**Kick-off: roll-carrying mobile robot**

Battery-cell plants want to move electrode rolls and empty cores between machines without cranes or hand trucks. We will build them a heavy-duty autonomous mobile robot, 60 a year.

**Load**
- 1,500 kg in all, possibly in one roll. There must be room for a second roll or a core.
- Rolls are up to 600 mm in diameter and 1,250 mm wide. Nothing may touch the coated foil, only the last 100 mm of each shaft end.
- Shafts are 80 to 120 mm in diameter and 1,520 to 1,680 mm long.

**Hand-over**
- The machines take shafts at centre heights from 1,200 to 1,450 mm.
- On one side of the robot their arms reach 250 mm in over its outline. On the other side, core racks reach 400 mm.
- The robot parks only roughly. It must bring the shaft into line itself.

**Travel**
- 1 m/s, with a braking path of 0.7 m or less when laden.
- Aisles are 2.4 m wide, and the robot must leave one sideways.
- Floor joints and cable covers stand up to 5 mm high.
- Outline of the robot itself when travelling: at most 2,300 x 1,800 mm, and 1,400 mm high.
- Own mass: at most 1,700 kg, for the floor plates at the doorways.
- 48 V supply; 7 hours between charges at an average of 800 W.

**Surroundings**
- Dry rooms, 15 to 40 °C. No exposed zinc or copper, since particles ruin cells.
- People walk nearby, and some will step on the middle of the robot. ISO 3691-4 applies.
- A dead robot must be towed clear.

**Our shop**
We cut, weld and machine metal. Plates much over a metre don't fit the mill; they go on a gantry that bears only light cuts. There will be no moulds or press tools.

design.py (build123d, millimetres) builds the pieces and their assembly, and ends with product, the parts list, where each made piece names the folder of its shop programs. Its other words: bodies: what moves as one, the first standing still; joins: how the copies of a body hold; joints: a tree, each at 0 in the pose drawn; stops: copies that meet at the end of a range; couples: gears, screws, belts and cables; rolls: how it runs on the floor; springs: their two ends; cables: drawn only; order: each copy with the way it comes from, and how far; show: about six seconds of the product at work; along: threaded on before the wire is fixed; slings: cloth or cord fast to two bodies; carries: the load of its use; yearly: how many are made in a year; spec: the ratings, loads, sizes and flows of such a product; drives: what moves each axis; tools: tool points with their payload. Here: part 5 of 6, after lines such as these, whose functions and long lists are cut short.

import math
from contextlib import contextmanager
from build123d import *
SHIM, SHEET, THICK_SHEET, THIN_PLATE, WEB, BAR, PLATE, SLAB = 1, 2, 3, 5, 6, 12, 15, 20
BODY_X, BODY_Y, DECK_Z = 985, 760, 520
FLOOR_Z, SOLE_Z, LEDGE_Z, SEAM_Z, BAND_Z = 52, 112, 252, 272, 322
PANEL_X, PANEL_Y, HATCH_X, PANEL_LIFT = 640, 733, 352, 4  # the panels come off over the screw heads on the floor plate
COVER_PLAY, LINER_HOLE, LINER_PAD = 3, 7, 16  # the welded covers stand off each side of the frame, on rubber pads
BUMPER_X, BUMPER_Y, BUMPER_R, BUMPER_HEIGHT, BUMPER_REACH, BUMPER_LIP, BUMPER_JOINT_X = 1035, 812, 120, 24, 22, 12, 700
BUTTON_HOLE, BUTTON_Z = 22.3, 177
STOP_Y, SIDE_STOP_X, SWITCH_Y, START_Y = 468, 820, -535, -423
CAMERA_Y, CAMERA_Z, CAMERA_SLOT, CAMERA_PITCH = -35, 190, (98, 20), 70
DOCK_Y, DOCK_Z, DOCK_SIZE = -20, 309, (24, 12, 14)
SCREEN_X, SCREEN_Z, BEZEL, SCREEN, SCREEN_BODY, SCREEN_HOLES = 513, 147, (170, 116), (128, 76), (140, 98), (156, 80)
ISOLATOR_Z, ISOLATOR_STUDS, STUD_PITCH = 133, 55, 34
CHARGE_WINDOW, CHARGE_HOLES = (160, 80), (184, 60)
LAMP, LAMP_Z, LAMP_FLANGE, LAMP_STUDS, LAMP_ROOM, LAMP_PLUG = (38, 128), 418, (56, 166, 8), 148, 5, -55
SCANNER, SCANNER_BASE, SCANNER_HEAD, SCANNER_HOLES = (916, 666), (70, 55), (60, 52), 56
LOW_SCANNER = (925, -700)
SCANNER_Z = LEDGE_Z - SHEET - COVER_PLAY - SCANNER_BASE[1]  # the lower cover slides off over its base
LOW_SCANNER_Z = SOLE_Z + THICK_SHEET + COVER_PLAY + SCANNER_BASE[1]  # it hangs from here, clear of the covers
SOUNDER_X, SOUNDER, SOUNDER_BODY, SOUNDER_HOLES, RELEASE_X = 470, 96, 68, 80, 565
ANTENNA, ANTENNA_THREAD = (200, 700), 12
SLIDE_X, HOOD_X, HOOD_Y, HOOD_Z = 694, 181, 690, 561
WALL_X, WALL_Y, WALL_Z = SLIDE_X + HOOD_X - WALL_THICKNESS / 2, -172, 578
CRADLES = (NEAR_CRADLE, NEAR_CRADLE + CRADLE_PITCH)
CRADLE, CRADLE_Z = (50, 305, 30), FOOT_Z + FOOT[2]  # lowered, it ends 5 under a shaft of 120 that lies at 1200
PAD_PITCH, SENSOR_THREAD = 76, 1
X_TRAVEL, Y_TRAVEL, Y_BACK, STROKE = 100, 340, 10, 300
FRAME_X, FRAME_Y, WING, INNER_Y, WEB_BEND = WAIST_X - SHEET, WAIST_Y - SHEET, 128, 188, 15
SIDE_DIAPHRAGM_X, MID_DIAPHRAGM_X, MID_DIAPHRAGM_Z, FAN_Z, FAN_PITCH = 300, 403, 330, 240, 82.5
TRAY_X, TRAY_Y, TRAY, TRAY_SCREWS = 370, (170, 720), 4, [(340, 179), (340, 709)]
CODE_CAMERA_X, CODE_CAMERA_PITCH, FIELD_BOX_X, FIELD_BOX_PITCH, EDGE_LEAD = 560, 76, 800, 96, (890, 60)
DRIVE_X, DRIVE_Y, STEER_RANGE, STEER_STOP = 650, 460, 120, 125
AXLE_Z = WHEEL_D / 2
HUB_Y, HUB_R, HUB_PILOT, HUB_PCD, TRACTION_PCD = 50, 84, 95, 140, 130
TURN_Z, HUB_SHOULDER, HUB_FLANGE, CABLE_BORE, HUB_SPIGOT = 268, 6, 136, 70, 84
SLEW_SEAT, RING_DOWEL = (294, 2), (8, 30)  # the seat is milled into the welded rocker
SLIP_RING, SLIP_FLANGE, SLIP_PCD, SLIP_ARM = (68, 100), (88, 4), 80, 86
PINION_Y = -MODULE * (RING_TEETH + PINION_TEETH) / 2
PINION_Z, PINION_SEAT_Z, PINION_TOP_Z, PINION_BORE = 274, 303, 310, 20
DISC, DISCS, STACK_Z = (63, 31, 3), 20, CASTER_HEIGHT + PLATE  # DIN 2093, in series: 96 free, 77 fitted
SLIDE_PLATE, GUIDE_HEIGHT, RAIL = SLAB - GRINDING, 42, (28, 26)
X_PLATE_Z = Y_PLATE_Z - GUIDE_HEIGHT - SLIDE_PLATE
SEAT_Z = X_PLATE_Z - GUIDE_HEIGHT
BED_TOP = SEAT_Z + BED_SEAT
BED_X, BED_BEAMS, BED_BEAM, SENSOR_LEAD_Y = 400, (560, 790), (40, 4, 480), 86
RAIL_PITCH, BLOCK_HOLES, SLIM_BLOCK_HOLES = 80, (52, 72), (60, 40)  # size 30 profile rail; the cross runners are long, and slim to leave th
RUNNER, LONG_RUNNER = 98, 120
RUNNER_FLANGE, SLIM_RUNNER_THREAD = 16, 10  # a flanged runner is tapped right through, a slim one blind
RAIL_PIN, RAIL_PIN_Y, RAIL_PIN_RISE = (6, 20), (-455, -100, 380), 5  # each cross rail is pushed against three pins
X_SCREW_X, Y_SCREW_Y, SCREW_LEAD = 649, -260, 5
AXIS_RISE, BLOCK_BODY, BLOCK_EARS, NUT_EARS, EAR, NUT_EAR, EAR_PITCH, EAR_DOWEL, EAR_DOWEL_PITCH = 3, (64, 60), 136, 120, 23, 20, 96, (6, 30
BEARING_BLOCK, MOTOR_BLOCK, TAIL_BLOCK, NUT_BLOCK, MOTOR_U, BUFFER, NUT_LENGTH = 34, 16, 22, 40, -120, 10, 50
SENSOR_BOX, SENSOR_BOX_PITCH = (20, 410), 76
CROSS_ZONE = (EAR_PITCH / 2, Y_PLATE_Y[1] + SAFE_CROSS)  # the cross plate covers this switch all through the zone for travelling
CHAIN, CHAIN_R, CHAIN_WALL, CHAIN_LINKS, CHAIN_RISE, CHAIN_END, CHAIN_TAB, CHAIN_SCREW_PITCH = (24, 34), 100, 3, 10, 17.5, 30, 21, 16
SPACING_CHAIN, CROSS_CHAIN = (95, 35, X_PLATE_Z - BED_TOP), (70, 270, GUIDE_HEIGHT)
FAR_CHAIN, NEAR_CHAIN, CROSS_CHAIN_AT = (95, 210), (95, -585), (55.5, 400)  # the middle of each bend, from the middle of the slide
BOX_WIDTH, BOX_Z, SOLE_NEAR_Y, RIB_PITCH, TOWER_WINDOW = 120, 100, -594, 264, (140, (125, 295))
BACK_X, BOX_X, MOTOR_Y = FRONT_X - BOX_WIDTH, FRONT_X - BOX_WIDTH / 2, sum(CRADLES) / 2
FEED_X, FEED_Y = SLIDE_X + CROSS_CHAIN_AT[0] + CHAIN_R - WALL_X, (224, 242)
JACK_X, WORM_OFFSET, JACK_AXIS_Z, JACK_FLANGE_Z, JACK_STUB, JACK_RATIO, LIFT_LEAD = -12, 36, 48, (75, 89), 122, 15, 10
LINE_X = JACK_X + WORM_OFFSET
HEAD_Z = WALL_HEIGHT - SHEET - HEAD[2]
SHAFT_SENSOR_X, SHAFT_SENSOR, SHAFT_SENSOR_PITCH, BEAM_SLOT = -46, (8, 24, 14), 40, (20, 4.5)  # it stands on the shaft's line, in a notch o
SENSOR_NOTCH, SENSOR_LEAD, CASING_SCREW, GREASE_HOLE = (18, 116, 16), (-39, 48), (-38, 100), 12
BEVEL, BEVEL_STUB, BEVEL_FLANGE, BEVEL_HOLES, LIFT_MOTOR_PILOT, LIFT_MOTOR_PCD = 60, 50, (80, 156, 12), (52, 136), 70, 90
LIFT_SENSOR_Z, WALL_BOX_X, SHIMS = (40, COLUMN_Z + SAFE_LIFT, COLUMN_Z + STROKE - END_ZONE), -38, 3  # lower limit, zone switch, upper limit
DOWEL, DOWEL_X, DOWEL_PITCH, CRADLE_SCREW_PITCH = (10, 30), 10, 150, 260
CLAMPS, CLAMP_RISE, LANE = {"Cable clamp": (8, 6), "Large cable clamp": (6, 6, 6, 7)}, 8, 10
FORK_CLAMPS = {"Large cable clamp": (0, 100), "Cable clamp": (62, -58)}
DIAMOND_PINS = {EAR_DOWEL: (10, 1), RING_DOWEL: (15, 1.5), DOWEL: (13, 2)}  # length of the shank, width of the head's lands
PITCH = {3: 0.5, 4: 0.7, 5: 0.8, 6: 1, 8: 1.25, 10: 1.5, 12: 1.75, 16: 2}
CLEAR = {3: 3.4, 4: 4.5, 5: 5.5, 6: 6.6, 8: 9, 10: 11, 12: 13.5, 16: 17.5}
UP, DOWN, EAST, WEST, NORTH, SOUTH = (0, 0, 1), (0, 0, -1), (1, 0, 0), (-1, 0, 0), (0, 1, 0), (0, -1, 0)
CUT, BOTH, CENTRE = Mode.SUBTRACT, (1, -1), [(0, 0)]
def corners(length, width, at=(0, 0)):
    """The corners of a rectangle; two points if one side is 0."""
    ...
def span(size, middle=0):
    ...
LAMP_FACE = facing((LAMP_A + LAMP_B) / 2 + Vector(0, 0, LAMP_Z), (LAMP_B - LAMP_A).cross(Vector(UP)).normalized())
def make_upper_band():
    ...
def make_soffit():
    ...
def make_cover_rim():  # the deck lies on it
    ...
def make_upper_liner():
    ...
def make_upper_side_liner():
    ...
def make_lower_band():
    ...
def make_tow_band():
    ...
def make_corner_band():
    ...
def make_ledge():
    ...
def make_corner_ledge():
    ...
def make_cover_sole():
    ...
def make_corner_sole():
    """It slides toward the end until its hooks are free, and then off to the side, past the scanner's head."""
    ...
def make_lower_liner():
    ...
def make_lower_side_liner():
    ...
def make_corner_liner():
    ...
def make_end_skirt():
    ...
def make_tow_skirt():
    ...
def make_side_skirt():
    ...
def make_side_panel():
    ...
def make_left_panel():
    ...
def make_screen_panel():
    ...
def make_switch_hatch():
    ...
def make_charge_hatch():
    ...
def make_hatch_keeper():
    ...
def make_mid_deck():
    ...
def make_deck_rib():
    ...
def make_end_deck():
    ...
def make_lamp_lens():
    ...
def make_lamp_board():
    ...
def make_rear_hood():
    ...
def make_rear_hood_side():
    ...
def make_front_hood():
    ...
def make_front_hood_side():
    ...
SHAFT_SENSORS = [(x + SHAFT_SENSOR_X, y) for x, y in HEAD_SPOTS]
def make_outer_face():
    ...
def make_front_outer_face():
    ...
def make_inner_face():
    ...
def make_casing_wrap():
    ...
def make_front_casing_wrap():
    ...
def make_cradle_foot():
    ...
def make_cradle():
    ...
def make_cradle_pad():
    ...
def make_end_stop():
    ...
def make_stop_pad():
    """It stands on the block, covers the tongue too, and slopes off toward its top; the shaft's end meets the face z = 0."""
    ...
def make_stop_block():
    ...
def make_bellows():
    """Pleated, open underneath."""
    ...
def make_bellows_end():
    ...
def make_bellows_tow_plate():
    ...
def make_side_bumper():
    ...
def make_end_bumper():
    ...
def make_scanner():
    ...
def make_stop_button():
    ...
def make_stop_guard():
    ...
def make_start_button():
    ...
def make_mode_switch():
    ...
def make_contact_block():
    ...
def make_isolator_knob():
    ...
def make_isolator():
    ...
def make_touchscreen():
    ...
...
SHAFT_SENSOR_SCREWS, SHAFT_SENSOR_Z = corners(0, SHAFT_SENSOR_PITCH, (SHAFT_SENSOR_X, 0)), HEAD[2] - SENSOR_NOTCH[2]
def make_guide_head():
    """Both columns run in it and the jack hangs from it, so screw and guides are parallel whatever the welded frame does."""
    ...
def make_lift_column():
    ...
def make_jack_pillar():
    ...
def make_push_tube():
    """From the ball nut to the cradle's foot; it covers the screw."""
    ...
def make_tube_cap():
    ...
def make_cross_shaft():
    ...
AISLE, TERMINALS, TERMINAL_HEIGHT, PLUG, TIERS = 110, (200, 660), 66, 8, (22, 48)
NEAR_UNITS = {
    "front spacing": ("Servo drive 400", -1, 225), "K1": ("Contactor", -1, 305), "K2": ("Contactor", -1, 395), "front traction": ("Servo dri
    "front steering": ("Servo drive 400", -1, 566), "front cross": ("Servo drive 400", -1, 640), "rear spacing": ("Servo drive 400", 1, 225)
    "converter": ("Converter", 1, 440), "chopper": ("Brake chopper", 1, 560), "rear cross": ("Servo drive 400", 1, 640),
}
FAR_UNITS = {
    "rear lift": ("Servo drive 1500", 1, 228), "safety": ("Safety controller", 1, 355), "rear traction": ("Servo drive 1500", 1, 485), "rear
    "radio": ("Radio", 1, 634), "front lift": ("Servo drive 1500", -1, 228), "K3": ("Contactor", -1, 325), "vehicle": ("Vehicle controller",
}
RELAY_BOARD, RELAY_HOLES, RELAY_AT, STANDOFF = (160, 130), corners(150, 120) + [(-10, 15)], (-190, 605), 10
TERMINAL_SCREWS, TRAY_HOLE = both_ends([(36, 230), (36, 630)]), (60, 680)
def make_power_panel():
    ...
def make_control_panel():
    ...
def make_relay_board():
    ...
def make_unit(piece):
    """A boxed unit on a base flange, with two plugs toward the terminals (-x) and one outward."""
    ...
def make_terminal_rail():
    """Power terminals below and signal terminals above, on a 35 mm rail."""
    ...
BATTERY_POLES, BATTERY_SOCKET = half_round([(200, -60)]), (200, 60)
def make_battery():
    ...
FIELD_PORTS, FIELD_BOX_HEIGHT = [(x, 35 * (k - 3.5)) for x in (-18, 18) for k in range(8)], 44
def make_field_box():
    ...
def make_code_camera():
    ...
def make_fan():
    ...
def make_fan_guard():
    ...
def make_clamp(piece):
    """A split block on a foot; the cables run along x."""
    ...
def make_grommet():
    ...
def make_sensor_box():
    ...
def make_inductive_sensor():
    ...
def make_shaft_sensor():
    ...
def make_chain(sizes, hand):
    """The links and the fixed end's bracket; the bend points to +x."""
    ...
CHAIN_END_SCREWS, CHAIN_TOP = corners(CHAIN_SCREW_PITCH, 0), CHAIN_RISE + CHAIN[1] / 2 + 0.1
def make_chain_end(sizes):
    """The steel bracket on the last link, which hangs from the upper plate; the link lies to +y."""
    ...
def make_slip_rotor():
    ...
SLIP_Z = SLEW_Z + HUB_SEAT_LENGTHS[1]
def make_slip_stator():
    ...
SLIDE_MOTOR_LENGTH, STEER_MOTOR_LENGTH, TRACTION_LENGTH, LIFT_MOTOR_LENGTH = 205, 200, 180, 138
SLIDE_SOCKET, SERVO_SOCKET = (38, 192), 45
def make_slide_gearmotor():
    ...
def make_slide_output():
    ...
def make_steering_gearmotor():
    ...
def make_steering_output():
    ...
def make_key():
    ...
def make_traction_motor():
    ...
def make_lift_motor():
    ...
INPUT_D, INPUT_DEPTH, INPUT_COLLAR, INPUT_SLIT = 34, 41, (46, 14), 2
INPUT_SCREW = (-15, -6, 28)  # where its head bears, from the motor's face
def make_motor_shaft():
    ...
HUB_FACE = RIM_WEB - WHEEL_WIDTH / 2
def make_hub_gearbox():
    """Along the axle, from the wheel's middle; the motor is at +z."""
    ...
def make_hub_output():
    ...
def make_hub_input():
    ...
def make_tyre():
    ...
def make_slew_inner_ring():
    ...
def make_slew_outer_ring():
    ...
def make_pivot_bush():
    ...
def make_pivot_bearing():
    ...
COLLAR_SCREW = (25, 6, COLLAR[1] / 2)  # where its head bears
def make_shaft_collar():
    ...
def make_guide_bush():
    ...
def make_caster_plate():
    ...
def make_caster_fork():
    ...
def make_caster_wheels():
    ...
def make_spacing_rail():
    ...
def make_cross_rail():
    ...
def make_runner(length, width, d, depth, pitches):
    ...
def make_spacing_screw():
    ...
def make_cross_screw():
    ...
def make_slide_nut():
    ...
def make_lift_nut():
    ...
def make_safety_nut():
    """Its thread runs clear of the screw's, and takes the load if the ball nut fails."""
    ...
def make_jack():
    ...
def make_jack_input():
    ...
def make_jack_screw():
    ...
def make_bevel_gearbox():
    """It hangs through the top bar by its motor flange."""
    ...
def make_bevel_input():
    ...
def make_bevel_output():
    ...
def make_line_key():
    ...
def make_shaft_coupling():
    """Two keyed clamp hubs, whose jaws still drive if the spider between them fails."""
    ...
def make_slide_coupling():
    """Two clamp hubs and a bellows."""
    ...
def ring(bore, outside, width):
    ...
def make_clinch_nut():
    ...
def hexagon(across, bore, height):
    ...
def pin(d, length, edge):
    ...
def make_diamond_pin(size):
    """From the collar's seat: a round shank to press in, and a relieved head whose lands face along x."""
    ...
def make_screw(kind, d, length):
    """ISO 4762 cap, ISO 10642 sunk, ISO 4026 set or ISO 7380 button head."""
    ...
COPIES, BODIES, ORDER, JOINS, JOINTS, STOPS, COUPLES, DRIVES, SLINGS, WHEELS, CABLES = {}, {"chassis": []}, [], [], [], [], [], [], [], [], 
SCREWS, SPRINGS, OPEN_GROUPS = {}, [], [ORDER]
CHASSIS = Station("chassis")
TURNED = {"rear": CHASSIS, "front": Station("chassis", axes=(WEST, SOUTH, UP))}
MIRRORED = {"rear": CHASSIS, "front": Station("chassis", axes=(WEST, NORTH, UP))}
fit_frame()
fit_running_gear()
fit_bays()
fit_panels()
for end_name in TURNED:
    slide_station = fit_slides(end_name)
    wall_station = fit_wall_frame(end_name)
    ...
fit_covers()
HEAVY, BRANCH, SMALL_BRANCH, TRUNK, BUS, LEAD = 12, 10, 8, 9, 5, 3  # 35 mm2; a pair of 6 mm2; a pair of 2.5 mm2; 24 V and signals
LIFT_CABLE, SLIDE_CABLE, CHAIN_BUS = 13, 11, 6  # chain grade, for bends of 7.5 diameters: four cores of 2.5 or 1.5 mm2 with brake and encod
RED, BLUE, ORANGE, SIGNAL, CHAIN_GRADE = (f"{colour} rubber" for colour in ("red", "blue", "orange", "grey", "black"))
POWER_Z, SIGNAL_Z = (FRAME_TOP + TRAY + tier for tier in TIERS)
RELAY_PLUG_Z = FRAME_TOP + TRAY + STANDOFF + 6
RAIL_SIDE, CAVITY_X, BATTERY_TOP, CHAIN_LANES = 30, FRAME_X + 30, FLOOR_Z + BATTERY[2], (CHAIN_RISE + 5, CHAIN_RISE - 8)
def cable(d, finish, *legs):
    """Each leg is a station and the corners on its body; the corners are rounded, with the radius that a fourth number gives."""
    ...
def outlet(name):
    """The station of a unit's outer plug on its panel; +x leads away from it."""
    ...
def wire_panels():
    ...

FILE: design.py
def wire_supply():
    (x, y), lug, (low, high) = BATTERY_POLES[0], BATTERY_TOP + 9, span(STUD_PITCH, ISOLATOR_Z)
    studs, riser, turned = SHEET + ISOLATOR_STUDS - PANEL_Y, (TRAY_X + BED_X) / 2, TURNED["front"]

    def up_to(name, st, start):
        v = -abs(outlet(name)[0].origin.Y)
        return (st, (260, start[1], start[2]), (260, start[1], 290), (riser, v, 290), (riser, v, POWER_Z)), outlet(name)[:2]

    cable(HEAVY, RED, (CHASSIS, (x, y - 15, lug), (x, -300, lug), (x, -540, high), (x, studs, high), (50, studs, high)))
    cable(HEAVY, RED, (CHASSIS, (50, studs, low)), *up_to("fuse", CHASSIS, (50, studs, low)))
    cable(HEAVY, BLUE, (turned, (x, y, BATTERY_TOP + 18), (x, y, POWER_Z), (20, y, POWER_Z), (20, -TERMINALS[0], POWER_Z)))
    cable(HEAVY, RED, (turned, (0, 34 - PANEL_Y, high), (0, -650, high)), *up_to("K3", turned, (0, -650, high)))
    cable(HEAVY, BLUE, (turned, (0, 34 - PANEL_Y, low), (0, -650, low), (x, -650, low), (x, -540, low), (x, -300, lug), (x, y - 15, lug)))
    x, y = BATTERY_SOCKET
    cable(BUS, SIGNAL, (CHASSIS, (x, y, BATTERY_TOP + 12), (x, y, SIGNAL_Z), (x, -120, SIGNAL_Z), (20, -120, SIGNAL_Z), (20, -TERMINALS[0], SIGNAL_Z)))
    y, x = TRAY_HOLE[1] - 5, SCREEN_X - 55
    cable(4, SIGNAL, (turned, (x, PANEL_Y - 32, SCREEN_Z), (x, y, SCREEN_Z), (x, y, 290), (20, y, 290), (20, y, POWER_Z), (20, TERMINALS[1], POWER_Z)))
    cable(4, SIGNAL, (CHASSIS, (SOUNDER_X, PANEL_Y - 32, SCREEN_Z), (SOUNDER_X, y, SCREEN_Z), (SOUNDER_X, y, 290), (20, y, 290), (20, y, POWER_Z), (20, TERMINALS[1], POWER_Z)))
    x, y, back, edge = RELEASE_X - 35, y - 5, PANEL_Y - 20, RELAY_AT[1] + RELAY_BOARD[1] / 2
    to_board = [(u, v, RELAY_PLUG_Z) for u, v in ((-45, y), (-100, edge + 30), (RELAY_AT[0], edge + 30), (RELAY_AT[0], edge))]
    cable(4, SIGNAL, (CHASSIS, (RELEASE_X, back, SCREEN_Z + 20), (RELEASE_X, back, 200), (x, y, 200), (x, y, 300), (-45, y, 300), *to_board))
    radio, tip, _ = outlet("radio")
    cable(BUS, CHAIN_GRADE, (CHASSIS, (*ANTENNA, DECK_Z - 14), (*ANTENNA, 470)), (radio, (42, 36, 0), (42, 0, 0), tip))

def wire_field_box(st):
    def to_port(number, d, *points, finish=SIGNAL, shift=0):
        x, y = FIELD_PORTS[number][0] + shift, FIELD_PORTS[number][1]
        cable(d, finish, (st, *points, (FIELD_BOX_X + x, y, points[-1][2]), (FIELD_BOX_X + x, y, FLOOR_Z + FIELD_BOX_HEIGHT)))

    def inward(y, z):
        return (CAVITY_X, y, z), (FRAME_X - 40, y, z)

    side_stop = (SIDE_STOP_X, 20 - BODY_Y)
    to_port(8, BUS, (CAVITY_X, SWITCH_Y, BUTTON_Z - 20), (CAVITY_X, SWITCH_Y, 136), *inward(-140, 136))
    to_port(0, BUS, (CAVITY_X, START_Y + 16, BUTTON_Z), *inward(-140, BUTTON_Z))
    to_port(9, BUS, (*LOW_SCANNER, LOW_SCANNER_Z + 6), (*LOW_SCANNER, 212), (CAVITY_X, -620, 212), *inward(-120, 212))
    to_port(1, BUS, (*side_stop, BUTTON_Z + 20), (*side_stop, 230), (CAVITY_X, -620, 230), *inward(-120, 230))
    to_port(14, BUS, (CAVITY_X, STOP_Y - 16, BUTTON_Z), *inward(100, BUTTON_Z))
    to_port(4, BUS, (*SCANNER, SCANNER_Z - 6), (*SCANNER, 140), (CAVITY_X, 600, 140), *inward(45, 140))
    to_port(10, BUS, (FRAME_X, CAMERA_Y, CAMERA_Z), (FRAME_X - 40, CAMERA_Y, CAMERA_Z))
    to_port(11, LEAD, (FRAME_X - 12, DOCK_Y, DOCK_Z), (FRAME_X - 40, DOCK_Y, DOCK_Z))
    lamp = [tuple(LAMP_FACE.from_local_coords((0, LAMP_PLUG, -depth))) for depth in (SHEET + LAMP_FLANGE[2] + 1.6, 45)]
    to_port(6, LEAD, *lamp, (CAVITY_X, 560, lamp[0][2]), *inward(105, lamp[0][2]))
    x, y, z = EDGE_LEAD[0] - 4, EDGE_LEAD[1], FLOOR_Z - WEB - 2
    to_port(13, LEAD, (BUMPER_X - BUMPER_REACH - BUMPER_LIP, y, z), (x, y, z), (x, y, 120))
    y = BUMPER_Y - BUMPER_REACH - BUMPER_LIP
    cable(LEAD, SIGNAL, (st, (BUMPER_JOINT_X - 20, y, z), (BUMPER_JOINT_X - 20, y - 20, z), (BUMPER_JOINT_X + 15, y - 20, z), (BUMPER_JOINT_X + 15, y, z)))
    for finish, k in ((RED, 2), (BLUE, -2)):
        to_port(2, 2, (MID_DIAPHRAGM_X + 15, -46, FAN_Z - 25 + k), (MID_DIAPHRAGM_X + 15, -65, FAN_Z - 25 + k), finish=finish, shift=k)
    to_port(3, BUS, (CODE_CAMERA_X, 0, FLOOR_Z + 63), (CODE_CAMERA_X, 0, 160))
    for port, u in zip((7, 15), sensor_spots(X_TRAVEL)):
        x, y = FIELD_PORTS[port]
        spot = X_SCREW_X + u
        cable(LEAD, SIGNAL, (st, (spot, EAR_PITCH / 2 + 9, SEAT_Z + 6), (spot, SENSOR_LEAD_Y, SEAT_Z + 6), (spot, SENSOR_LEAD_Y, 380), (FIELD_BOX_X + x, y, 300), (FIELD_BOX_X + x, y, FLOOR_Z + FIELD_BOX_HEIGHT)))
    x, y = FIELD_BOX_X + FIELD_PORTS[5][0], FIELD_PORTS[5][1]
    cable(TRUNK, SIGNAL, (st, (x, y, FLOOR_Z + FIELD_BOX_HEIGHT), (x, y, 350), (600, 110, 350), (280, 110, 350), (120, 110, SIGNAL_Z), (20, 110, SIGNAL_Z), (20, TERMINALS[0], SIGNAL_Z)))
    y = TRAY_HOLE[1] - 5
    cable(LEAD, SIGNAL, (st, (0, FRAME_Y - 12, DOCK_Z), (0, y - 2, DOCK_Z), (0, y - 2, POWER_Z), (0, TERMINALS[1], POWER_Z)))


def wire_steered_drive(end, st):
    """Every cable ends on each side of the slip ring, so none twists."""
    frame = st.at((DRIVE_X, DRIVE_Y, 0), UP, WEST)
    fork, rocker, under, rotor = frame.on(f"{end} steering"), frame.on(f"{end} rocker"), TURN_Z - CLAMP_RISE, SLIP_Z - 6
    socket, (clamp_x, clamp_y) = HUB_Y + SLAB + TRACTION_LENGTH - SERVO_SOCKET, FORK_CLAMPS["Cable clamp"]
    for axis, sizes, middle in (("traction", CLAMPS["Large cable clamp"], 14), ("steering", CLAMPS["Cable clamp"], -9)):
        plug, *_ = outlet(f"{end} {axis}")
        for k, d in enumerate(sizes):
            lane = k - (len(sizes) - 1) / 2
            u, v = LANE * lane, 7.5 * lane
            if axis == "traction":
                cable(d, ORANGE, (fork, (u, socket, AXLE_Z + 63), (u, socket, under), (u, 12, under), (u, 12, rotor)))
            else:
                riser = [(x, PINION_Y + u, z) for x, z in ((40, TURN_Z - 160), (75 + u, TURN_Z - 160), (75 + u, under))]
                cable(d, ORANGE, (fork, *riser, (clamp_x + u, clamp_y - 22, under), (clamp_x + u, clamp_y + 35 + u, under), (u, u - 14, under), (u, u - 14, rotor)))
            y = middle + v
            cable(d, ORANGE, (rocker, (0, y, SLIP_Z + SLIP_RING[1]), (0, y, POWER_Z)), (frame, (DRIVE_X - 470, y, POWER_Z)), (plug, (60, -v, 0), (0, -v, 0)))
    x, y, z = -12, 20, POWER_Z + 12  # the wheel brake has a lead of its own, to the terminal rail
    cable(BUS, ORANGE, (rocker, (x, y, SLIP_Z + SLIP_RING[1]), (x, y, z)), (st, (BED_X, DRIVE_Y - y, z), (330, DRIVE_Y - y, SIGNAL_Z), (RAIL_SIDE, DRIVE_Y - y, SIGNAL_Z)))


def through_chain(name, z, across=0):
    """From the fixed end round the bend to the moving end."""
    (x, y), (a, b, _), hand, (fixed, moving, _) = CHAINS[name]
    r = CHAIN_R + across
    return [(x + a * u - b * v, y + b * u + a * v, z, r) for u, v in ((-fixed, hand * r), (r, hand * r), (r, -hand * r), (-moving, -hand * r))]


def wire_wall(end):
    st = MIRRORED[end]
    fixed, wall = st.at((SLIDE_X, 0, 0)), st.at((WALL_X, WALL_Y, WALL_Z)).on(f"{end} cross")
    slide, cross, top = fixed.on(f"{end} spacing"), fixed.on(f"{end} cross"), X_PLATE_Z + SLIDE_PLATE
    (high, low), upper = (BED_TOP + lane for lane in CHAIN_LANES), [top + lane for lane in CHAIN_LANES]

    def spacing_chain(name, z, across=0, start=-250):
        (_, y, *_), *rest = through_chain(name, z, across)
        return (fixed, (start, y, z)), (slide, *rest)

    def cross_chain(k, y, z):
        """From the far spacing chain up through the plate, round the cross chain, and to the foot of the wall."""
        first, *bend, end = through_chain("cross", upper[k])
        x, rise = first[0], 230 + 10 * k
        return (slide, (x, y, z), (x, rise, z), (x, rise + 72, upper[k]), first, *bend), (cross, end, (end[0], WALL_Y + FEED_Y[1 - k], upper[k]))

    def from_rail(k):
        y = FAR_UNITS[f"{end} lift"][2] + 40 + 10 * k
        return st, (RAIL_SIDE, y, SIGNAL_Z), (262, y, SIGNAL_Z)

    x, y, z = X_SCREW_X + MOTOR_U - SLIDE_SOCKET[1], -NEAR_UNITS[f"{end} spacing"][2], SEAT_Z + AXIS_RISE
    cable(SLIDE_CABLE, ORANGE, outlet(f"{end} spacing")[:2], (st, (x, y, POWER_Z), (x, -120, POWER_Z), (x, -70, z), (x, -SLIDE_SOCKET[0], z)))
    y, z = Y_SCREW_Y + MOTOR_U - SLIDE_SOCKET[1], top + AXIS_RISE
    cable(SLIDE_CABLE, CHAIN_GRADE, outlet(f"{end} cross"), *spacing_chain("near", low), (slide, (-95, NEAR_CHAIN[1] + CHAIN_R, low), (-95, y, z), (-SLIDE_SOCKET[0], y, z)))

    y, z = FAR_CHAIN[1] - CHAIN_R, LIFT_MOTOR_Z + LIFT_MOTOR_LENGTH - SERVO_SOCKET
    cable(LIFT_CABLE, CHAIN_GRADE, outlet(f"{end} lift"), *spacing_chain("far", high), *cross_chain(0, y, high),
          (wall, (FEED_X, FEED_Y[1], 100), (LINE_X + 4, FEED_Y[1], z), (LINE_X, MOTOR_Y + 48, z)))

    def to_box(x, side=1):
        return [(WALL_BOX_X + x, MOTOR_Y + side * (SENSOR_BOX_PITCH / 2 + v), BOX_Z + BAR + 13) for v in (40, -6)]

    cable(CHAIN_BUS, CHAIN_GRADE, from_rail(1), *spacing_chain("far", low, 4, -370), *cross_chain(1, y - 4, low),
          (wall, (FEED_X, FEED_Y[0], 80), (LINE_X + 2, FEED_Y[0], 150), (WALL_BOX_X + 12, 120, 150), *to_box(12)))
    x, box = -34, SENSOR_BOX[1] - SENSOR_BOX_PITCH / 2 + 6
    cable(CHAIN_BUS, CHAIN_GRADE, from_rail(0), *spacing_chain("far", low, -4, -370),
          (slide, (x, y + 4, low), (x, 235, low), (SENSOR_BOX[0] - 10, 300, top + 11), (SENSOR_BOX[0] - 10, box, top + 11)))

    for u, z, port in zip(sensor_spots(Y_TRAVEL), (top + 14, top + 9), (12, 4)):
        y, x = Y_SCREW_Y + u, SENSOR_BOX[0] + port
        cable(LEAD, SIGNAL, (slide, (-EAR_PITCH / 2 - 9, y, z), (-76, y, z), (-76, 205, z), (x, 205, z), (x, box, z)))
    (x, y), z, port = CROSS_ZONE, top + RISER + 4, (SENSOR_BOX[1] - 10, top + 12)
    cable(LEAD, SIGNAL, (slide, (x + 9, y, z), (x + 26, y, z), (x + 26, *port), (SENSOR_BOX[0] + 18, *port)))
    for (y, z), way, level, port in zip(LIFT_SENSORS, LIFT_SENSOR_WAYS, (165, 182, 235), (-12, 6, -6)):
        x, clear = BACK_X + SHIMS * SHIM + 5, y - 21
        start = [(x, y - 9, z), (x, clear, z)] if way == NORTH else [(x, y, z - 9), (x, y, z - 21), (x, clear, z - 42)]
        cable(LEAD, SIGNAL, (wall, *start, (-34, clear, level), (-34, 150, level), *to_box(port)))
    for (x, y), side in zip(SHAFT_SENSORS, BOTH):
        z, way = HEAD_Z + SHAFT_SENSOR_Z + 10, (JACK_X + SENSOR_LEAD[0], y + side * SENSOR_LEAD[1])
        cable(LEAD, SIGNAL, (wall, (x, y + side * SHAFT_SENSOR[1] / 2, z), (*way, z), (*way, 260), (-36, y + side * 113, 200), (-36, y + side * 170, 200), *to_box(0, -side)))


wire_panels()
wire_supply()
for end_name, station in TURNED.items():
    wire_field_box(station)
    wire_steered_drive(end_name, station)
    wire_wall(end_name)


# ---------------------------------------------------------------- the product

WHITE, GREY, BLACK, FRAME_PAINT, DARK = "#efeff2 paint", "#c9c9c5 paint", "#343434 paint", "#9b9b98 paint", "blackened steel"
S355, DC01, C45, ALUMINIUM = "structural steel S355", "steel DC01", "steel C45", "aluminium 6061-T6"
MADE = [
    (S355, "#1d1d1d paint", ["Floor plate", "Jack pad"]),
    (S355, FRAME_PAINT, ["Inner web", "Side web", "End web", "Mid diaphragm", "Side diaphragm", "Caster shelf", "Shelf rib", "Nose stop", "Seam bracket", "Side flange", "Inner flange", "Deck post", "Panel lug", "Lifting boss"]),
    (S355, "#5d6166 paint", ["Drive plate", "Rocker rib", "Caster pad", "Arm rib", "Arm pad", "Spring guide", "Turn plate", "Hub plate", "Fork gusset", "Steering stop", "Spring seat", "Slide bed", "Bed beam"]),
    (S355, BLACK, ["Wall sole", "Back plate", "Front plate", "Wall rib", "Top bar", "Tube cap"]),
    (S355, "nickel", ["Spacing plate", "Cross plate"]),
    (S355, DARK, ["Neck", "Pivot boss", "Pivot sleeve", "Pivot cap", "Pinion washer", "Bearing cap", "Wheel rim", "Swivel hub"]),
    (S355, BLACK, ["Cradle", "Cradle foot", "End stop", "Mid deck", "Deck rib", "End deck"]),
    (S355, WHITE, ["Cover rim"]),
    (S355, GREY, ["Scanner bracket", "Low scanner bracket"]),
    (C45, DARK, ["Pivot shaft", "Cross shaft", "Jack pillar", "Ring gear", "Pinion"]),
    (C45, "chrome", ["Lift column"]),
    ("spring steel", DARK, ["Rocker spring"]),
    (ALUMINIUM, "anodised aluminium", ["Bearing block", "Motor block", "Tail block", "Nut block", "Guide head", "Push tube"]),
    (ALUMINIUM, BLACK, ["Stop block"]),
    (ALUMINIUM, "aluminium", ["Sensor riser"]),
    ("aluminium 5052-H32", "aluminium", ["Power panel", "Control panel"]),
    (DC01, WHITE, ["Upper band", "Soffit", "Lower band", "Tow band", "Corner band", "Ledge", "Corner ledge", "Cover sole", "Corner sole", "Side panel", "Left panel", "Screen panel", "Switch hatch", "Charge hatch"]),
    (DC01, GREY, ["Upper liner", "Upper side liner", "Lower liner", "Lower side liner", "Corner liner", "End skirt", "Tow skirt", "Side skirt"]),
    (DC01, BLACK, ["Rear hood", "Rear hood side", "Front hood", "Front hood side", "Casing wrap", "Front casing wrap", "Outer face", "Front outer face", "Inner face", "Bellows end", "Bellows tow plate"]),
    ("stainless steel 304", "stainless steel", ["Hatch keeper", "Sensor shim"]),
    ("acetal (POM)", "#111111 plastic", ["Cradle pad", "Stop pad", "Glide plate"]),
    ("acrylic", "#58c03a plastic", ["Lamp lens"]),
    ("FR4", "green", ["Lamp board", "Relay board"]),
]


def threads(d, points, z, male=False, pitch=None):
    return [{"male": male, "d": d, "pitch": pitch or PITCH[d], "from": [x, y, z[0]], "to": [x, y, z[1]]} for x, y in points]


def bought(name, finish, grams, material="steel", tapped=None, **more):
    return {"bought": name, "finish": finish, "material": material, "grams": grams, **({"threads": tapped} if tapped else {}), **more}


CASTER = "twin-wheel swivel castor, polyurethane 160 mm, 1200 kg"
HUB_GEAR = "planetary wheel gearbox 36:1, taper roller bearings, lip seals and a keyed clamp hub for the motor"
TRACTION = "servo motor 48 V 1.5 kW 3000 rpm with safety encoder and 24 V spring brake"
STEERING = "servo gearmotor 48 V 400 W, planetary 40:1, absolute encoder"
SLIDE_MOTOR = "servo gearmotor 48 V 400 W, planetary 10:1, absolute encoder, 24 V spring brake"
LIFT_MOTOR = "servo motor 48 V 750 W 3000 rpm with multi-turn encoder and 24 V spring brake"
SLEW = "crossed roller slewing bearing RU148G, 90 x 210 x 25, sealed"
SLIP = "slip ring 48 V: 3 rings of 60 A, 3 of 15 A and 14 for earth, brake and encoders"
SCREW_JACK = "ball screw jack 32 x 10, 25 kN, with worm gearbox 15:1 at 36 centres, thrust bearings, travelling nut and safety nut"
BEVEL_GEAR = "spiral bevel gearbox 1:1, 10 N m, with a through shaft and a keyed clamp hub for an 80 frame servo"
THRUST = "angular contact ball bearing pair 7204 DB, 20 x 47 x 28, sealed"
X_SCREW, Y_SCREW = (f"ball screw 25 x 5 with flanged nut, {travel} travel" for travel in (X_TRAVEL, Y_TRAVEL))
X_GUIDE, Y_GUIDE = (f"linear ball guide size 30, rail {length} long with two {kind} runner blocks" for length, kind in ((450, "flanged"), (910, "long, slim, low")))
X_CHAIN, Y_CHAIN = (f"energy chain 34 x 24, radius {CHAIN_R}, for {travel} travel on its side, with end brackets and tie combs" for travel in (X_TRAVEL, Y_TRAVEL))
TOUCHSCREEN = "touchscreen panel 5.7 inch 24 V 6 W"
BARREL, BARREL_NUT = threads(22, CENTRE, (-2, -16), True, 1), threads(22, CENTRE, (0, -18), False, 1)
LOCK_THREAD = threads(20, CENTRE, (-34, -48), True, 1)
INPUT_THREAD = [{"male": False, "d": 5, "pitch": PITCH[5], "from": [INPUT_SCREW[0], INPUT_SLIT / 2, INPUT_SCREW[2]], "to": [INPUT_SCREW[0], 14, INPUT_SCREW[2]]}]
BOUGHT = {
    "Caster plate": bought(CASTER, "steel", 2200),
    "Caster fork": bought(CASTER, "steel", 2300),
    "Caster wheels": bought(CASTER, "#8a3a1c rubber", 4600, "polyurethane"),
    "Disc spring stack": bought(f"stack of {DISCS} disc springs DIN 2093, 63 x 31 x 3, in series: 96 free, 9.4 kN at 77", DARK, 1110),
    "Hub gearbox": bought(HUB_GEAR, DARK, 6200, tapped=threads(10, HUB_SCREWS, (HUB_Y, HUB_Y - 16))),
    "Hub output": bought(HUB_GEAR, "steel", 1500, tapped=threads(10, WHEEL_SCREWS, (HUB_FACE, HUB_FACE + 12.5))),
    "Hub input": bought(HUB_GEAR, "steel", 350, tapped=INPUT_THREAD),
    "Traction motor": bought(TRACTION, "#202020 paint", 7000, "aluminium"),
    "Traction shaft": bought(TRACTION, "steel", 180),
    "Tyre": bought("antistatic polyurethane tread 250 x 90, bonded to the rim, 1400 kg", "#8a3a1c rubber", 2000, "polyurethane"),
    "Steering gearmotor": bought(STEERING, "#202020 paint", 3700, "aluminium"),
    "Steering output": bought(STEERING, "steel", 220, tapped=threads(6, CENTRE, (PINION_SEAT_Z - TURN_Z, PINION_SEAT_Z - TURN_Z - 16))),
    "Key": bought("parallel key DIN 6885 6 x 6 x 25", "steel", 7),
    "Slew inner ring": bought(SLEW, "steel", 1800),
    "Slew outer ring": bought(SLEW, "steel", 3100),
    "Slip ring rotor": bought(SLIP, "aluminium", 550, "aluminium"),
    "Slip ring stator": bought(SLIP, "aluminium", 650, "aluminium"),
    "Pivot bearing": bought("maintenance-free spherical plain bearing GE 40, 40 x 62 x 28", "steel", 300),
    "Shaft collar": bought("clamping shaft collar 40 x 60 x 15", DARK, 160, tapped=[{"male": False, "d": 6, "pitch": PITCH[6], "from": [COLLAR_SCREW[0], -1, COLLAR_SCREW[2]], "to": [COLLAR_SCREW[0], -12, COLLAR_SCREW[2]]}]),
    "Pivot bush": bought("flanged self-lubricating plastic bush 40 x 46 x 18, copper-free, 80 MPa", "black plastic", 15, "plastic"),
    "Spacing rail": bought(X_GUIDE, "steel", 2000),
    "Spacing runner": bought(X_GUIDE, "steel", 1090, tapped=threads(10, corners(*BLOCK_HOLES), (GUIDE_HEIGHT, GUIDE_HEIGHT - RUNNER_FLANGE))),
    "Cross rail": bought(Y_GUIDE, "steel", 4050),
    "Cross runner": bought(Y_GUIDE, "steel", 1030, tapped=threads(8, corners(*SLIM_BLOCK_HOLES), (GUIDE_HEIGHT, GUIDE_HEIGHT - SLIM_RUNNER_THREAD))),
    "Guide bush": bought("flanged self-lubricating plastic bush 45 x 50 x 40, copper-free, 80 MPa", "black plastic", 25, "plastic"),
    "Spacing screw": bought(X_SCREW, "steel", 850, tapped=LOCK_THREAD),
    "Spacing nut": bought(X_SCREW, "steel", 370),
    "Cross screw": bought(Y_SCREW, "steel", 1700, tapped=LOCK_THREAD),
    "Cross nut": bought(Y_SCREW, "steel", 370),
    "Thrust pair outer": bought(THRUST, "steel", 140),
    "Thrust pair inner": bought(THRUST, "steel", 80),
    "Tail bearing outer": {"bought": "BEARING 6203"},
    "Tail bearing inner": {"bought": "BEARING 6203"},
    "Lock nut": bought("precision lock nut M20 x 1", DARK, 35, tapped=threads(20, CENTRE, (0, 10), False, 1)),
    "Buffer": bought("polyurethane ring buffer 27 x 38 x 10", "#c9902a rubber", 7, "polyurethane"),
    "Slide coupling": bought("bellows coupling with clamp hubs, 14 / 14, 18 N m", "aluminium", 130, "aluminium"),
    "Shaft coupling": bought("fail-safe jaw coupling with keyed clamp hubs, 14 / 14, 12 N m", "aluminium", 70, "aluminium"),
    "Line key": bought("parallel key DIN 6885 5 x 5 x 14", "steel", 3),
    "Bevel gearbox": bought(BEVEL_GEAR, "aluminium", 1500, "aluminium", threads(6, LIFT_MOTOR_SCREWS, (LIFT_MOTOR_Z, LIFT_MOTOR_Z - BEVEL_FLANGE[2]))),
    "Bevel input": bought(BEVEL_GEAR, "steel", 350, tapped=INPUT_THREAD),
    "Bevel output": bought(BEVEL_GEAR, "steel", 120),
    "Slide gearmotor": bought(SLIDE_MOTOR, "#202020 paint", 2700, "aluminium"),
    "Slide output": bought(SLIDE_MOTOR, "steel", 100),
    "Jack": bought(SCREW_JACK, "#27496d paint", 2600, "cast iron"),
    "Jack input": bought(SCREW_JACK, "steel", 300),
    "Jack screw": bought(SCREW_JACK, "steel", 2900),
    "Lift nut": bought(SCREW_JACK, "steel", 850),
    "Safety nut": bought(SCREW_JACK, "bronze", 650, "bronze"),
    "Lift motor": bought(LIFT_MOTOR, "#202020 paint", 3100, "aluminium"),
    "Lift shaft": bought(LIFT_MOTOR, "steel", 180),
    "Bellows": bought("folding way cover, polyurethane coated fabric", "#0c0c0c fabric", 350, "fabric"),
    **{f"{hand} spacing chain": bought(X_CHAIN, "black plastic", 150, "plastic") for hand in ("Left", "Right")},
    **{f"{hand} cross chain": bought(Y_CHAIN, "black plastic", 220, "plastic") for hand in ("Left", "Right")},
    "Spacing chain end": bought(X_CHAIN, "stainless steel", 50, tapped=threads(5, CHAIN_END_SCREWS, (SPACING_CHAIN[2], CHAIN_TOP))),
    "Cross chain end": bought(Y_CHAIN, "stainless steel", 70, tapped=threads(5, CHAIN_END_SCREWS, (CROSS_CHAIN[2], CHAIN_TOP))),
    "Liner pad": bought(f"self-adhesive rubber washer 5.5 x {LINER_PAD} x {COVER_PLAY}", "grey rubber", 1, "rubber EPDM"),
    "Side bumper": bought("safety edge, EPDM, 8k2, straight", "#1a1a1a rubber", 700, "rubber EPDM"),
    "End bumper": bought("safety edge, EPDM, 8k2, with two corners", "#1a1a1a rubber", 1050, "rubber EPDM"),
    "Battery": bought("lithium iron phosphate battery 48 V 125 Ah with protection circuit, fuse and thermistors", "#2f5c8a paint", 68000),
    "Servo drive 400": bought("servo drive 48 V 12 A, 36 A peak, CANopen, safe torque off", "#30343a paint", 450, "aluminium"),
    "Servo drive 1500": bought("servo drive 48 V 40 A, 120 A peak, CANopen, safe stop 1, safely limited speed", "#30343a paint", 900, "aluminium"),
    "Contactor": bought("DC contactor 48 V 200 A, coil 24 V, with mirror contact and precharge", "black plastic", 550, "plastic"),
    "Main fuse": bought("fuse 150 A 80 V in its holder", "black plastic", 200, "plastic"),
    "Converter": bought("DC converter 48 V to 24 V 20 A", "aluminium", 1300, "aluminium"),
    "Brake chopper": bought("brake chopper 48 V with a 100 W resistor", "aluminium", 700, "aluminium"),
    "Sounder": bought("panel voice sounder 24 V 5 W", "black plastic", 250, "plastic", threads(4, corners(SOUNDER_HOLES, SOUNDER_HOLES), (0, 6.5))),
    "Release socket": bought("capped socket M22, 24 V 2 A, for a hand-held brake release", "black plastic", 25, "plastic", BARREL),
    "Antenna": bought("Wi-Fi puck antenna 2.4 and 5 GHz, M12 x 1", "black plastic", 90, "plastic", threads(ANTENNA_THREAD, CENTRE, (-2, -14), True, 1)),
    "Antenna nut": {"bought": "ISO4035 M12x1"},
    "Safety controller": bought("safety controller 24 V 8 W, two channels", "#e6c21a plastic", 600, "plastic"),
    "Radio": bought("Wi-Fi client and Ethernet switch 24 V 7 W", "#4a5560 paint", 450, "aluminium"),
    "Vehicle controller": bought("vehicle controller 24 V 25 W with inertial sensor", "#30343a paint", 1600, "aluminium"),
    "Terminal rail": bought("two-tier terminal blocks with branch fuses on a 35 mm rail, 150 A bus", "#8d9096 plastic", 1900, "plastic"),
    "Field box": bought("safety field I/O and Ethernet box 24 V, 16 ports M12", "#e6c21a plastic", 900, "plastic"),
    "Sensor box": bought("safety input box 24 V, CANopen Safety, M8 ports", "#e6c21a plastic", 80, "plastic"),
    "Limit sensor": bought("inductive limit sensor 24 V, 5 mm on steel and aluminium (factor 1)", "#2a6fb0 plastic", 25, "plastic"),
    "Zone switch": bought("inductive safety switch 24 V, two tested outputs (OSSD), PL d, on from 0 to 4 mm", "#e6c21a plastic", 25, "plastic"),
    "Shaft sensor": bought("miniature laser sensor 24 V with background suppression, 30 to 450 mm", "#2a6fb0 plastic", 10, "plastic"),
    "Code camera": bought("floor code camera 24 V 4 W", "#2a6fb0 plastic", 220, "plastic"),
    "Depth camera": bought("depth camera 24 V 4 W", "#2b2730 plastic", 160, "plastic", threads(4, corners(CAMERA_PITCH, 0), (0, 10))),
    "Dock sensor": bought("optical docking sensor M8 x 1 24 V", "black plastic", 15, "plastic", threads(8, CENTRE, (0, -12), True, SENSOR_THREAD)),
    "Sensor nut": {"bought": "ISO4035 M8x1"},
    "Grommet": bought("push-in cable grommet for a 20 mm hole", "black rubber", 2, "rubber EPDM"),
    "Scanner": bought("safety laser scanner 24 V 5 W", "#161616 plastic", 600, "plastic", threads(4, corners(SCANNER_HOLES, SCANNER_HOLES)[::3], (SCANNER_BASE[1], SCANNER_BASE[1] - 10))),
    "Fan": bought("fan 92 mm 24 V 3 W", "black plastic", 100, "plastic"),
    "Fan guard": bought("finger guard for a 92 mm fan", "black plastic", 12, "plastic"),
    **{piece: bought(f"split cable clamp for {', '.join(map(str, cables))} mm", "black plastic", 3 + 3 * len(cables), "plastic") for piece, cables in CLAMPS.items()},
    "Stop button": bought("emergency stop button 40 mm, M22", "#e3322b plastic", 45, "plastic", BARREL),
    "Stop guard": bought("guard for a 22 mm stop button", "#e8962a plastic", 30, "plastic"),
    "Start button": bought("push button M22, lit 24 V", "#4db832 plastic", 25, "plastic", BARREL),
    "Mode switch": bought("selector switch M22", "stainless steel", 45, "stainless steel", BARREL),
    "Contact block": bought("contact block 24 V 6 A, two channels, with M22 collar", "black plastic", 35, "plastic", BARREL_NUT),
    "Isolator knob": bought("rotary handle M22 for a battery isolator", "#3c3c3c plastic", 70, "plastic", BARREL),
    "Isolator": bought("battery isolator switch 48 V 200 A", "black plastic", 420, "plastic", BARREL_NUT),
    "Touchscreen": bought(TOUCHSCREEN, "#f2f2f2 plastic", 480, "plastic", threads(4, corners(*SCREEN_HOLES), (0, 6.5))),
    "Screen glass": bought(TOUCHSCREEN, "#3d4240 plastic", 50, "glass"),
    "Charge plate": bought("charging contact plate 60 V 100 A, nickel-plated", "black plastic", 900, "plastic", threads(5, corners(*CHARGE_HOLES), (0, 10))),
    "Board spacer": bought("hexagon spacer M3 x 10", "stainless steel", 2, "stainless steel", threads(3, CENTRE, (0, STANDOFF))),
    "Clinch nut M5": {"bought": "CLINCH M5"},
    "Clinch stud M3x16": {"bought": "STUD M3x16", "finish": WHITE},
    "Nut M3": {"bought": "ISO4032 M3"},
    **{f"Dowel {d}x{length}": {"bought": f"ISO2338 {d}x{length}"} for d, length in (RAIL_PIN, EAR_DOWEL, RING_DOWEL, DOWEL)},
    **{f"Diamond pin {d}x{length}": bought(f"hardened diamond locating pin {d} x {length} with collar, head e8, shank p6 and {DIAMOND_PINS[d, length][0]} long", "steel", grams)
       for (d, length), grams in ((EAR_DOWEL, 5), (RING_DOWEL, 10), (DOWEL, 15))},
}
HEADS = {"Screw": ("ISO4762", DARK), "Bolt": ("ISO4017", DARK), "Sunk screw": ("ISO10642", BLACK), "Set screw": ("ISO4026", DARK), "Black screw": ("ISO7380", DARK), "Cover screw": ("ISO7380", "stainless steel")}


def copies(piece, shape=None):
    shape = shape or make_screw(*SCREWS[piece])
    return [place * shape for place in COPIES[piece]]


if __name__ == "__main__":
    assembly = Compound(children=[
        *copies("Floor plate", make_floor_plate()),  # Floor plate
        *copies("Inner web", make_inner_web()),  # Inner web
        *copies("Mid diaphragm", make_mid_diaphragm()),  # Mid diaphragm
        *copies("Side diaphragm", make_side_diaphragm()),  # Side diaphragm
        *copies("Caster shelf", make_caster_shelf()),  # Caster shelf
        *copies("Shelf rib", make_shelf_rib()),  # Shelf rib
        *copies("Side web", make_side_web()),  # Side web
        *copies("End web", make_end_web()),  # End web
        *copies("Nose stop", make_nose_stop()),  # Nose stop
        *copies("Seam bracket", make_seam_bracket()),  # Seam bracket
        *copies("Side flange", make_side_flange()),  # Side flange
        *copies("Inner flange", make_inner_flange()),  # Inner flange
        *copies("Deck post", make_deck_post()),  # Deck post
        *copies("Panel lug", make_panel_lug()),  # Panel lug
        *copies("Lifting boss", make_lifting_boss()),  # Lifting boss
        *copies("Jack pad", make_jack_pad()),  # Jack pad
        *copies("Pivot boss", make_pivot_boss()),  # Pivot boss
        *copies("Pivot bearing", make_pivot_bearing()),  # Pivot bearing
        *copies("Drive plate", make_drive_plate()),  # Drive plate
        *copies("Rocker rib", make_rocker_rib()),  # Rocker rib
        *copies("Caster pad", make_caster_pad()),  # Caster pad
        *copies("Steering stop", make_steering_stop()),  # Steering stop
        *copies("Pivot bush", make_pivot_bush()),  # Pivot bush
        *copies("Turn plate", make_turn_plate()),  # Turn plate
        *copies("Hub plate", make_hub_plate()),  # Hub plate
        *copies("Fork gusset", make_fork_gusset()),  # Fork gusset
        *copies("Large cable clamp", make_clamp("Large cable clamp")),  # Large cable clamp
        *copies("Cable clamp", make_clamp("Cable clamp")),  # Cable clamp
        *copies("Hub gearbox", make_hub_gearbox()),  # Hub gearbox
        *copies("Hub output", make_hub_output()),  # Hub output
        *copies("Hub input", make_hub_input()),  # Hub input
        *copies("Traction motor", make_traction_motor()),  # Traction motor
        *copies("Traction shaft", make_motor_shaft()),  # Traction shaft
        *copies("Key", make_key()),  # Key
        *copies("Wheel rim", make_wheel_rim()),  # Wheel rim
        *copies("Tyre", make_tyre()),  # Tyre
        *copies("Steering gearmotor", make_steering_gearmotor()),  # Steering gearmotor
        *copies("Steering output", make_steering_output()),  # Steering output
        *copies("Pinion", make_pinion()),  # Pinion
        *copies("Pinion washer", make_pinion_washer()),  # Pinion washer

        *copies("Swivel hub", make_swivel_hub()),  # Swivel hub
        *copies("Slew inner ring", make_slew_inner_ring()),  # Slew inner ring
        *copies("Slew outer ring", make_slew_outer_ring()),  # Slew outer ring
        *copies("Ring gear", make_ring_gear()),  # Ring gear
        *copies("Dowel 8x30", pin(*RING_DOWEL, 0.8)),  # Dowel 8x30
        *copies("Diamond pin 8x30", make_diamond_pin(RING_DOWEL)),  # Diamond pin 8x30
        *copies("Slip ring rotor", make_slip_rotor()),  # Slip ring rotor
        *copies("Slip ring stator", make_slip_stator()),  # Slip ring stator
        *copies("Caster plate", make_caster_plate()),  # Caster plate
        *copies("Caster fork", make_caster_fork()),  # Caster fork
        *copies("Caster wheels", make_caster_wheels()),  # Caster wheels
        *copies("Pivot sleeve", make_pivot_sleeve()),  # Pivot sleeve
        *copies("Shaft collar", make_shaft_collar()),  # Shaft collar
        *copies("Pivot shaft", make_pivot_shaft()),  # Pivot shaft
        *copies("Pivot cap", make_pivot_cap()),  # Pivot cap
        *copies("Arm pad", make_arm_pad()),  # Arm pad
        *copies("Spring guide", make_spring_guide()),  # Spring guide
        *copies("Arm rib", make_arm_rib()),  # Arm rib
        *copies("Disc spring stack", make_disc_spring_stack()),  # Disc spring stack
        *copies("Spring seat", make_spring_seat()),  # Spring seat
        *copies("Rocker spring", make_rocker_spring()),  # Rocker spring
        *copies("Battery", make_battery()),  # Battery
        *copies("Grommet", make_grommet()),  # Grommet
        *copies("Dock sensor", make_dock_sensor()),  # Dock sensor
        *copies("Sensor nut", hexagon(13, 8, 4)),  # Sensor nut
        *copies("Field box", make_field_box()),  # Field box
        *copies("Code camera", make_code_camera()),  # Code camera
        *copies("Fan", make_fan()),  # Fan
        *copies("Fan guard", make_fan_guard()),  # Fan guard
        *copies("Depth camera", make_depth_camera()),  # Depth camera
        *copies("Scanner bracket", make_scanner_bracket()),  # Scanner bracket
        *copies("Low scanner bracket", make_low_scanner_bracket()),  # Low scanner bracket
        *copies("Power panel", make_power_panel()),  # Power panel
        *copies("Terminal rail", make_terminal_rail()),  # Terminal rail
        *copies("Servo drive 400", make_unit("Servo drive 400")),  # Servo drive 400
        *copies("Contactor", make_unit("Contactor")),  # Contactor
        *copies("Servo drive 1500", make_unit("Servo drive 1500")),  # Servo drive 1500
        *copies("Main fuse", make_unit("Main fuse")),  # Main fuse
        *copies("Converter", make_unit("Converter")),  # Converter
        *copies("Brake chopper", make_unit("Brake chopper")),  # Brake chopper
        *copies("Control panel", make_control_panel()),  # Control panel
        *copies("Safety controller", make_unit("Safety controller")),  # Safety controller
        *copies("Radio", make_unit("Radio")),  # Radio
        *copies("Vehicle controller", make_unit("Vehicle controller")),  # Vehicle controller
        *copies("Board spacer", hexagon(5.5, 3, STANDOFF)),  # Board spacer
        *copies("Relay board", make_relay_board()),  # Relay board
        *copies("Slide bed", make_slide_bed()),  # Slide bed
        *copies("Bed beam", make_bed_beam()),  # Bed beam
        *copies("Spacing rail", make_spacing_rail()),  # Spacing rail
        *copies("Spacing runner", make_runner(RUNNER, 90, 10, RUNNER_FLANGE, BLOCK_HOLES)),  # Spacing runner
        *copies("Limit sensor", make_inductive_sensor()),  # Limit sensor
        *copies("Dowel 6x30", pin(*EAR_DOWEL, 0.6)),  # Dowel 6x30
        *copies("Diamond pin 6x30", make_diamond_pin(EAR_DOWEL)),  # Diamond pin 6x30
        *copies("Spacing screw", make_spacing_screw()),  # Spacing screw
        *copies("Spacing nut", make_slide_nut()),  # Spacing nut
        *copies("Nut block", make_nut_block()),  # Nut block
        *copies("Bearing block", make_bearing_block()),  # Bearing block
        *copies("Buffer", ring(27, 38, BUFFER)),  # Buffer
        *copies("Thrust pair outer", ring(31.1, 47, 28)),  # Thrust pair outer
        *copies("Thrust pair inner", ring(20, 31, 28)),  # Thrust pair inner
        *copies("Bearing cap", make_bearing_cap()),  # Bearing cap
        *copies("Lock nut", ring(20, 31, 10)),  # Lock nut
        *copies("Tail block", make_tail_block()),  # Tail block
        *copies("Tail bearing outer", ring(24.5, 40, 12)),  # Tail bearing outer
        *copies("Tail bearing inner", ring(17, 24.4, 12)),  # Tail bearing inner
        *copies("Slide coupling", make_slide_coupling()),  # Slide coupling
        *copies("Motor block", make_motor_block()),  # Motor block
        *copies("Slide gearmotor", make_slide_gearmotor()),  # Slide gearmotor
        *copies("Slide output", make_slide_output()),  # Slide output
        *copies("Left spacing chain", make_chain(SPACING_CHAIN, 1)),  # Left spacing chain
        *copies("Right spacing chain", make_chain(SPACING_CHAIN, -1)),  # Right spacing chain
        *copies("Spacing chain end", make_chain_end(SPACING_CHAIN)),  # Spacing chain end
        *copies("Spacing plate", make_spacing_plate()),  # Spacing plate
        *copies("Sensor box", make_sensor_box()),  # Sensor box
        *copies("Glide plate", make_glide_plate()),  # Glide plate
        *copies("Sensor riser", make_sensor_riser()),  # Sensor riser
        *copies("Zone switch", make_inductive_sensor()),  # Zone switch
        *copies("Sensor shim", make_sensor_shim()),  # Sensor shim
        *copies("Dowel 6x20", pin(*RAIL_PIN, 0.6)),  # Dowel 6x20
        *copies("Cross rail", make_cross_rail()),  # Cross rail
        *copies("Cross runner", make_runner(LONG_RUNNER, 60, 8, SLIM_RUNNER_THREAD, SLIM_BLOCK_HOLES)),  # Cross runner
        *copies("Cross screw", make_cross_screw()),  # Cross screw
        *copies("Cross nut", make_slide_nut()),  # Cross nut
        *copies("Left cross chain", make_chain(CROSS_CHAIN, 1)),  # Left cross chain
        *copies("Right cross chain", make_chain(CROSS_CHAIN, -1)),  # Right cross chain
        *copies("Cross chain end", make_chain_end(CROSS_CHAIN)),  # Cross chain end
        *copies("Cross plate", make_cross_plate()),  # Cross plate
        *copies("Neck", make_neck()),  # Neck
        *copies("Wall sole", make_wall_sole()),  # Wall sole
        *copies("Back plate", make_back_plate()),  # Back plate
        *copies("Front plate", make_front_plate()),  # Front plate
        *copies("Wall rib", make_wall_rib()),  # Wall rib
        *copies("Top bar", make_top_bar()),  # Top bar
        *copies("Bevel gearbox", make_bevel_gearbox()),  # Bevel gearbox
        *copies("Bevel output", make_bevel_output()),  # Bevel output
        *copies("Bevel input", make_bevel_input()),  # Bevel input
        *copies("Line key", make_line_key()),  # Line key
        *copies("Cross shaft", make_cross_shaft()),  # Cross shaft
        *copies("Shaft coupling", make_shaft_coupling()),  # Shaft coupling
        *copies("Jack", make_jack()),  # Jack
        *copies("Jack input", make_jack_input()),  # Jack input
        *copies("Jack screw", make_jack_screw()),  # Jack screw
        *copies("Lift nut", make_lift_nut()),  # Lift nut
        *copies("Safety nut", make_safety_nut()),  # Safety nut
        *copies("Push tube", make_push_tube()),  # Push tube
        *copies("Jack pillar", make_jack_pillar()),  # Jack pillar
        *copies("Guide head", make_guide_head()),  # Guide head
        *copies("Guide bush", make_guide_bush()),  # Guide bush
        *copies("Lift column", make_lift_column()),  # Lift column
        *copies("Lift motor", make_lift_motor()),  # Lift motor
        *copies("Lift shaft", make_motor_shaft()),  # Lift shaft
        *copies("Rear hood", make_rear_hood()),  # Rear hood
        *copies("Clinch nut M5", make_clinch_nut()),  # Clinch nut M5
        *copies("Rear hood side", make_rear_hood_side()),  # Rear hood side
        *copies("Bellows tow plate", make_bellows_tow_plate()),  # Bellows tow plate
        *copies("Bellows", make_bellows()),  # Bellows
        *copies("Bellows end", make_bellows_end()),  # Bellows end
        *copies("Casing wrap", make_casing_wrap()),  # Casing wrap
        *copies("Outer face", make_outer_face()),  # Outer face
        *copies("Inner face", make_inner_face()),  # Inner face
        *copies("Tube cap", make_tube_cap()),  # Tube cap
        *copies("Cradle foot", make_cradle_foot()),  # Cradle foot
        *copies("Dowel 10x30", pin(*DOWEL, 1)),  # Dowel 10x30
        *copies("Diamond pin 10x30", make_diamond_pin(DOWEL)),  # Diamond pin 10x30
        *copies("Cradle", make_cradle()),  # Cradle
        *copies("Shaft sensor", make_shaft_sensor()),  # Shaft sensor
        *copies("Cradle pad", make_cradle_pad()),  # Cradle pad
        *copies("Stop block", make_stop_block()),  # Stop block
        *copies("End stop", make_end_stop()),  # End stop
        *copies("Stop pad", make_stop_pad()),  # Stop pad
        *copies("Front hood", make_front_hood()),  # Front hood
        *copies("Front hood side", make_front_hood_side()),  # Front hood side
        *copies("Front casing wrap", make_front_casing_wrap()),  # Front casing wrap
        *copies("Front outer face", make_front_outer_face()),  # Front outer face
        *copies("Tow skirt", make_tow_skirt()),  # Tow skirt
        *copies("End skirt", make_end_skirt()),  # End skirt
        *copies("Side skirt", make_side_skirt()),  # Side skirt
        *copies("Corner band", make_corner_band()),  # Corner band
        *copies("Corner sole", make_corner_sole()),  # Corner sole
        *copies("Corner ledge", make_corner_ledge()),  # Corner ledge
        *copies("Corner liner", make_corner_liner()),  # Corner liner
        *copies("Tow band", make_tow_band()),  # Tow band
        *copies("Lower band", make_lower_band()),  # Lower band
        *copies("Cover sole", make_cover_sole()),  # Cover sole
        *copies("Ledge", make_ledge()),  # Ledge
        *copies("Lower liner", make_lower_liner()),  # Lower liner
        *copies("Lower side liner", make_lower_side_liner()),  # Lower side liner
        *copies("Liner pad", ring(CLEAR[5], LINER_PAD, COVER_PLAY)),  # Liner pad
        *copies("Scanner", make_scanner()),  # Scanner
        *copies("Stop guard", make_stop_guard()),  # Stop guard
        *copies("Stop button", make_stop_button()),  # Stop button
        *copies("Contact block", make_contact_block()),  # Contact block
        *copies("Mode switch", make_mode_switch()),  # Mode switch
        *copies("Start button", make_start_button()),  # Start button
        *copies("Left panel", make_left_panel()),  # Left panel
        *copies("Side panel", make_side_panel()),  # Side panel
        *copies("Sounder", make_sounder()),  # Sounder
        *copies("Release socket", make_release_socket()),  # Release socket
        *copies("Charge hatch", make_charge_hatch()),  # Charge hatch
        *copies("Charge plate", make_charge_plate()),  # Charge plate
        *copies("Hatch keeper", make_hatch_keeper()),  # Hatch keeper
        *copies("Screen panel", make_screen_panel()),  # Screen panel
        *copies("Touchscreen", make_touchscreen()),  # Touchscreen
        *copies("Screen glass", make_screen_glass()),  # Screen glass
        *copies("Switch hatch", make_switch_hatch()),  # Switch hatch
        *copies("Isolator knob", make_isolator_knob()),  # Isolator knob
        *copies("Isolator", make_isolator()),  # Isolator
        *copies("Upper band", make_upper_band()),  # Upper band
        *copies("Soffit", make_soffit()),  # Soffit
        *copies("Cover rim", make_cover_rim()),  # Cover rim
        *copies("Upper liner", make_upper_liner()),  # Upper liner
        *copies("Upper side liner", make_upper_side_liner()),  # Upper side liner
        *copies("Clinch stud M3x16", pin(3, 16, 0.1)),  # Clinch stud M3x16
        *copies("Lamp lens", make_lamp_lens()),  # Lamp lens
        *copies("Lamp board", make_lamp_board()),  # Lamp board
        *copies("Nut M3", hexagon(5.5, 3, 2.4)),  # Nut M3
        *copies("End deck", make_end_deck()),  # End deck
        *copies("Mid deck", make_mid_deck()),  # Mid deck
        *copies("Deck rib", make_deck_rib()),  # Deck rib
        *copies("Antenna", make_antenna()),  # Antenna
        *copies("Antenna nut", hexagon(18, ANTENNA_THREAD, 6)),  # Antenna nut
        *copies("Side bumper", make_side_bumper()),  # Side bumper
        *copies("End bumper", make_end_bumper()),  # End bumper
        *copies("Black screw M4x8"),  # Black screw M4x8
        *copies("Black screw M5x8"),  # Black screw M5x8
        *copies("Black screw M5x10"),  # Black screw M5x10
        *copies("Black screw M5x12"),  # Black screw M5x12
        *copies("Black screw M6x12"),  # Black screw M6x12
        *copies("Black screw M6x16"),  # Black screw M6x16
        *copies("Bolt M12x25"),  # Bolt M12x25
        *copies("Cover screw M4x8"),  # Cover screw M4x8
        *copies("Cover screw M5x10"),  # Cover screw M5x10
        *copies("Cover screw M5x12"),  # Cover screw M5x12
        *copies("Screw M3x6"),  # Screw M3x6
        *copies("Screw M3x8"),  # Screw M3x8
        *copies("Screw M4x8"),  # Screw M4x8
        *copies("Screw M4x12"),  # Screw M4x12
        *copies("Screw M4x16"),  # Screw M4x16
        *copies("Screw M4x30"),  # Screw M4x30
        *copies("Screw M4x35"),  # Screw M4x35
        *copies("Screw M5x10"),  # Screw M5x10
        *copies("Screw M5x12"),  # Screw M5x12
        *copies("Screw M5x16"),  # Screw M5x16
        *copies("Screw M5x25"),  # Screw M5x25
        *copies("Screw M6x12"),  # Screw M6x12
        *copies("Screw M6x16"),  # Screw M6x16
        *copies("Screw M6x20"),  # Screw M6x20
        *copies("Screw M6x25"),  # Screw M6x25
        *copies("Screw M8x20"),  # Screw M8x20
        *copies("Screw M8x25"),  # Screw M8x25
        *copies("Screw M8x30"),  # Screw M8x30
        *copies("Screw M8x35"),  # Screw M8x35
        *copies("Screw M8x40"),  # Screw M8x40
        *copies("Screw M8x55"),  # Screw M8x55
        *copies("Screw M8x60"),  # Screw M8x60
        *copies("Screw M10x22"),  # Screw M10x22
        *copies("Screw M10x35"),  # Screw M10x35
        *copies("Screw M10x50"),  # Screw M10x50
        *copies("Screw M12x25"),  # Screw M12x25
        *copies("Screw M12x40"),  # Screw M12x40
        *copies("Screw M12x55"),  # Screw M12x55
        *copies("Set screw M6x10"),  # Set screw M6x10
        *copies("Sunk screw M4x12"),  # Sunk screw M4x12
        *copies("Sunk screw M5x25"),  # Sunk screw M5x25
        *copies("Sunk screw M10x60"),  # Sunk screw M10x60
    ])

product = {
    "name": "Roll-carrying heavy-duty mobile robot",
    "yearly": 60,
    "pieces": {
        **{name: {"folder": name.lower().replace(" ", "_"), "material": material, "finish": finish} for material, finish, names in MADE for name in names},
        **BOUGHT,
        **{name: {"bought": f"{HEADS[kind][0]} M{d}x{length}", "finish": HEADS[kind][1]} for name, (kind, d, length) in SCREWS.items()},
    },
    "bodies": BODIES,
    "joins": JOINS,
    "joints": JOINTS,
    "stops": STOPS,
    "couples": COUPLES,
    "drives": DRIVES,
    "springs": SPRINGS,
    "slings": SLINGS,
    "rolls": {"along": WEST, "wheels": WHEELS},
    # The rated 1500 kg as one roll on the near pair of cradles
    "tools": [{"on": f"Cradle-{number}", "at": [end * WALL_X, WALL_Y + CRADLES[0], WALL_Z + CRADLE_Z + CRADLE[2]], "payload_kg": 750} for number, end in ((1, 1), (3, -1))],
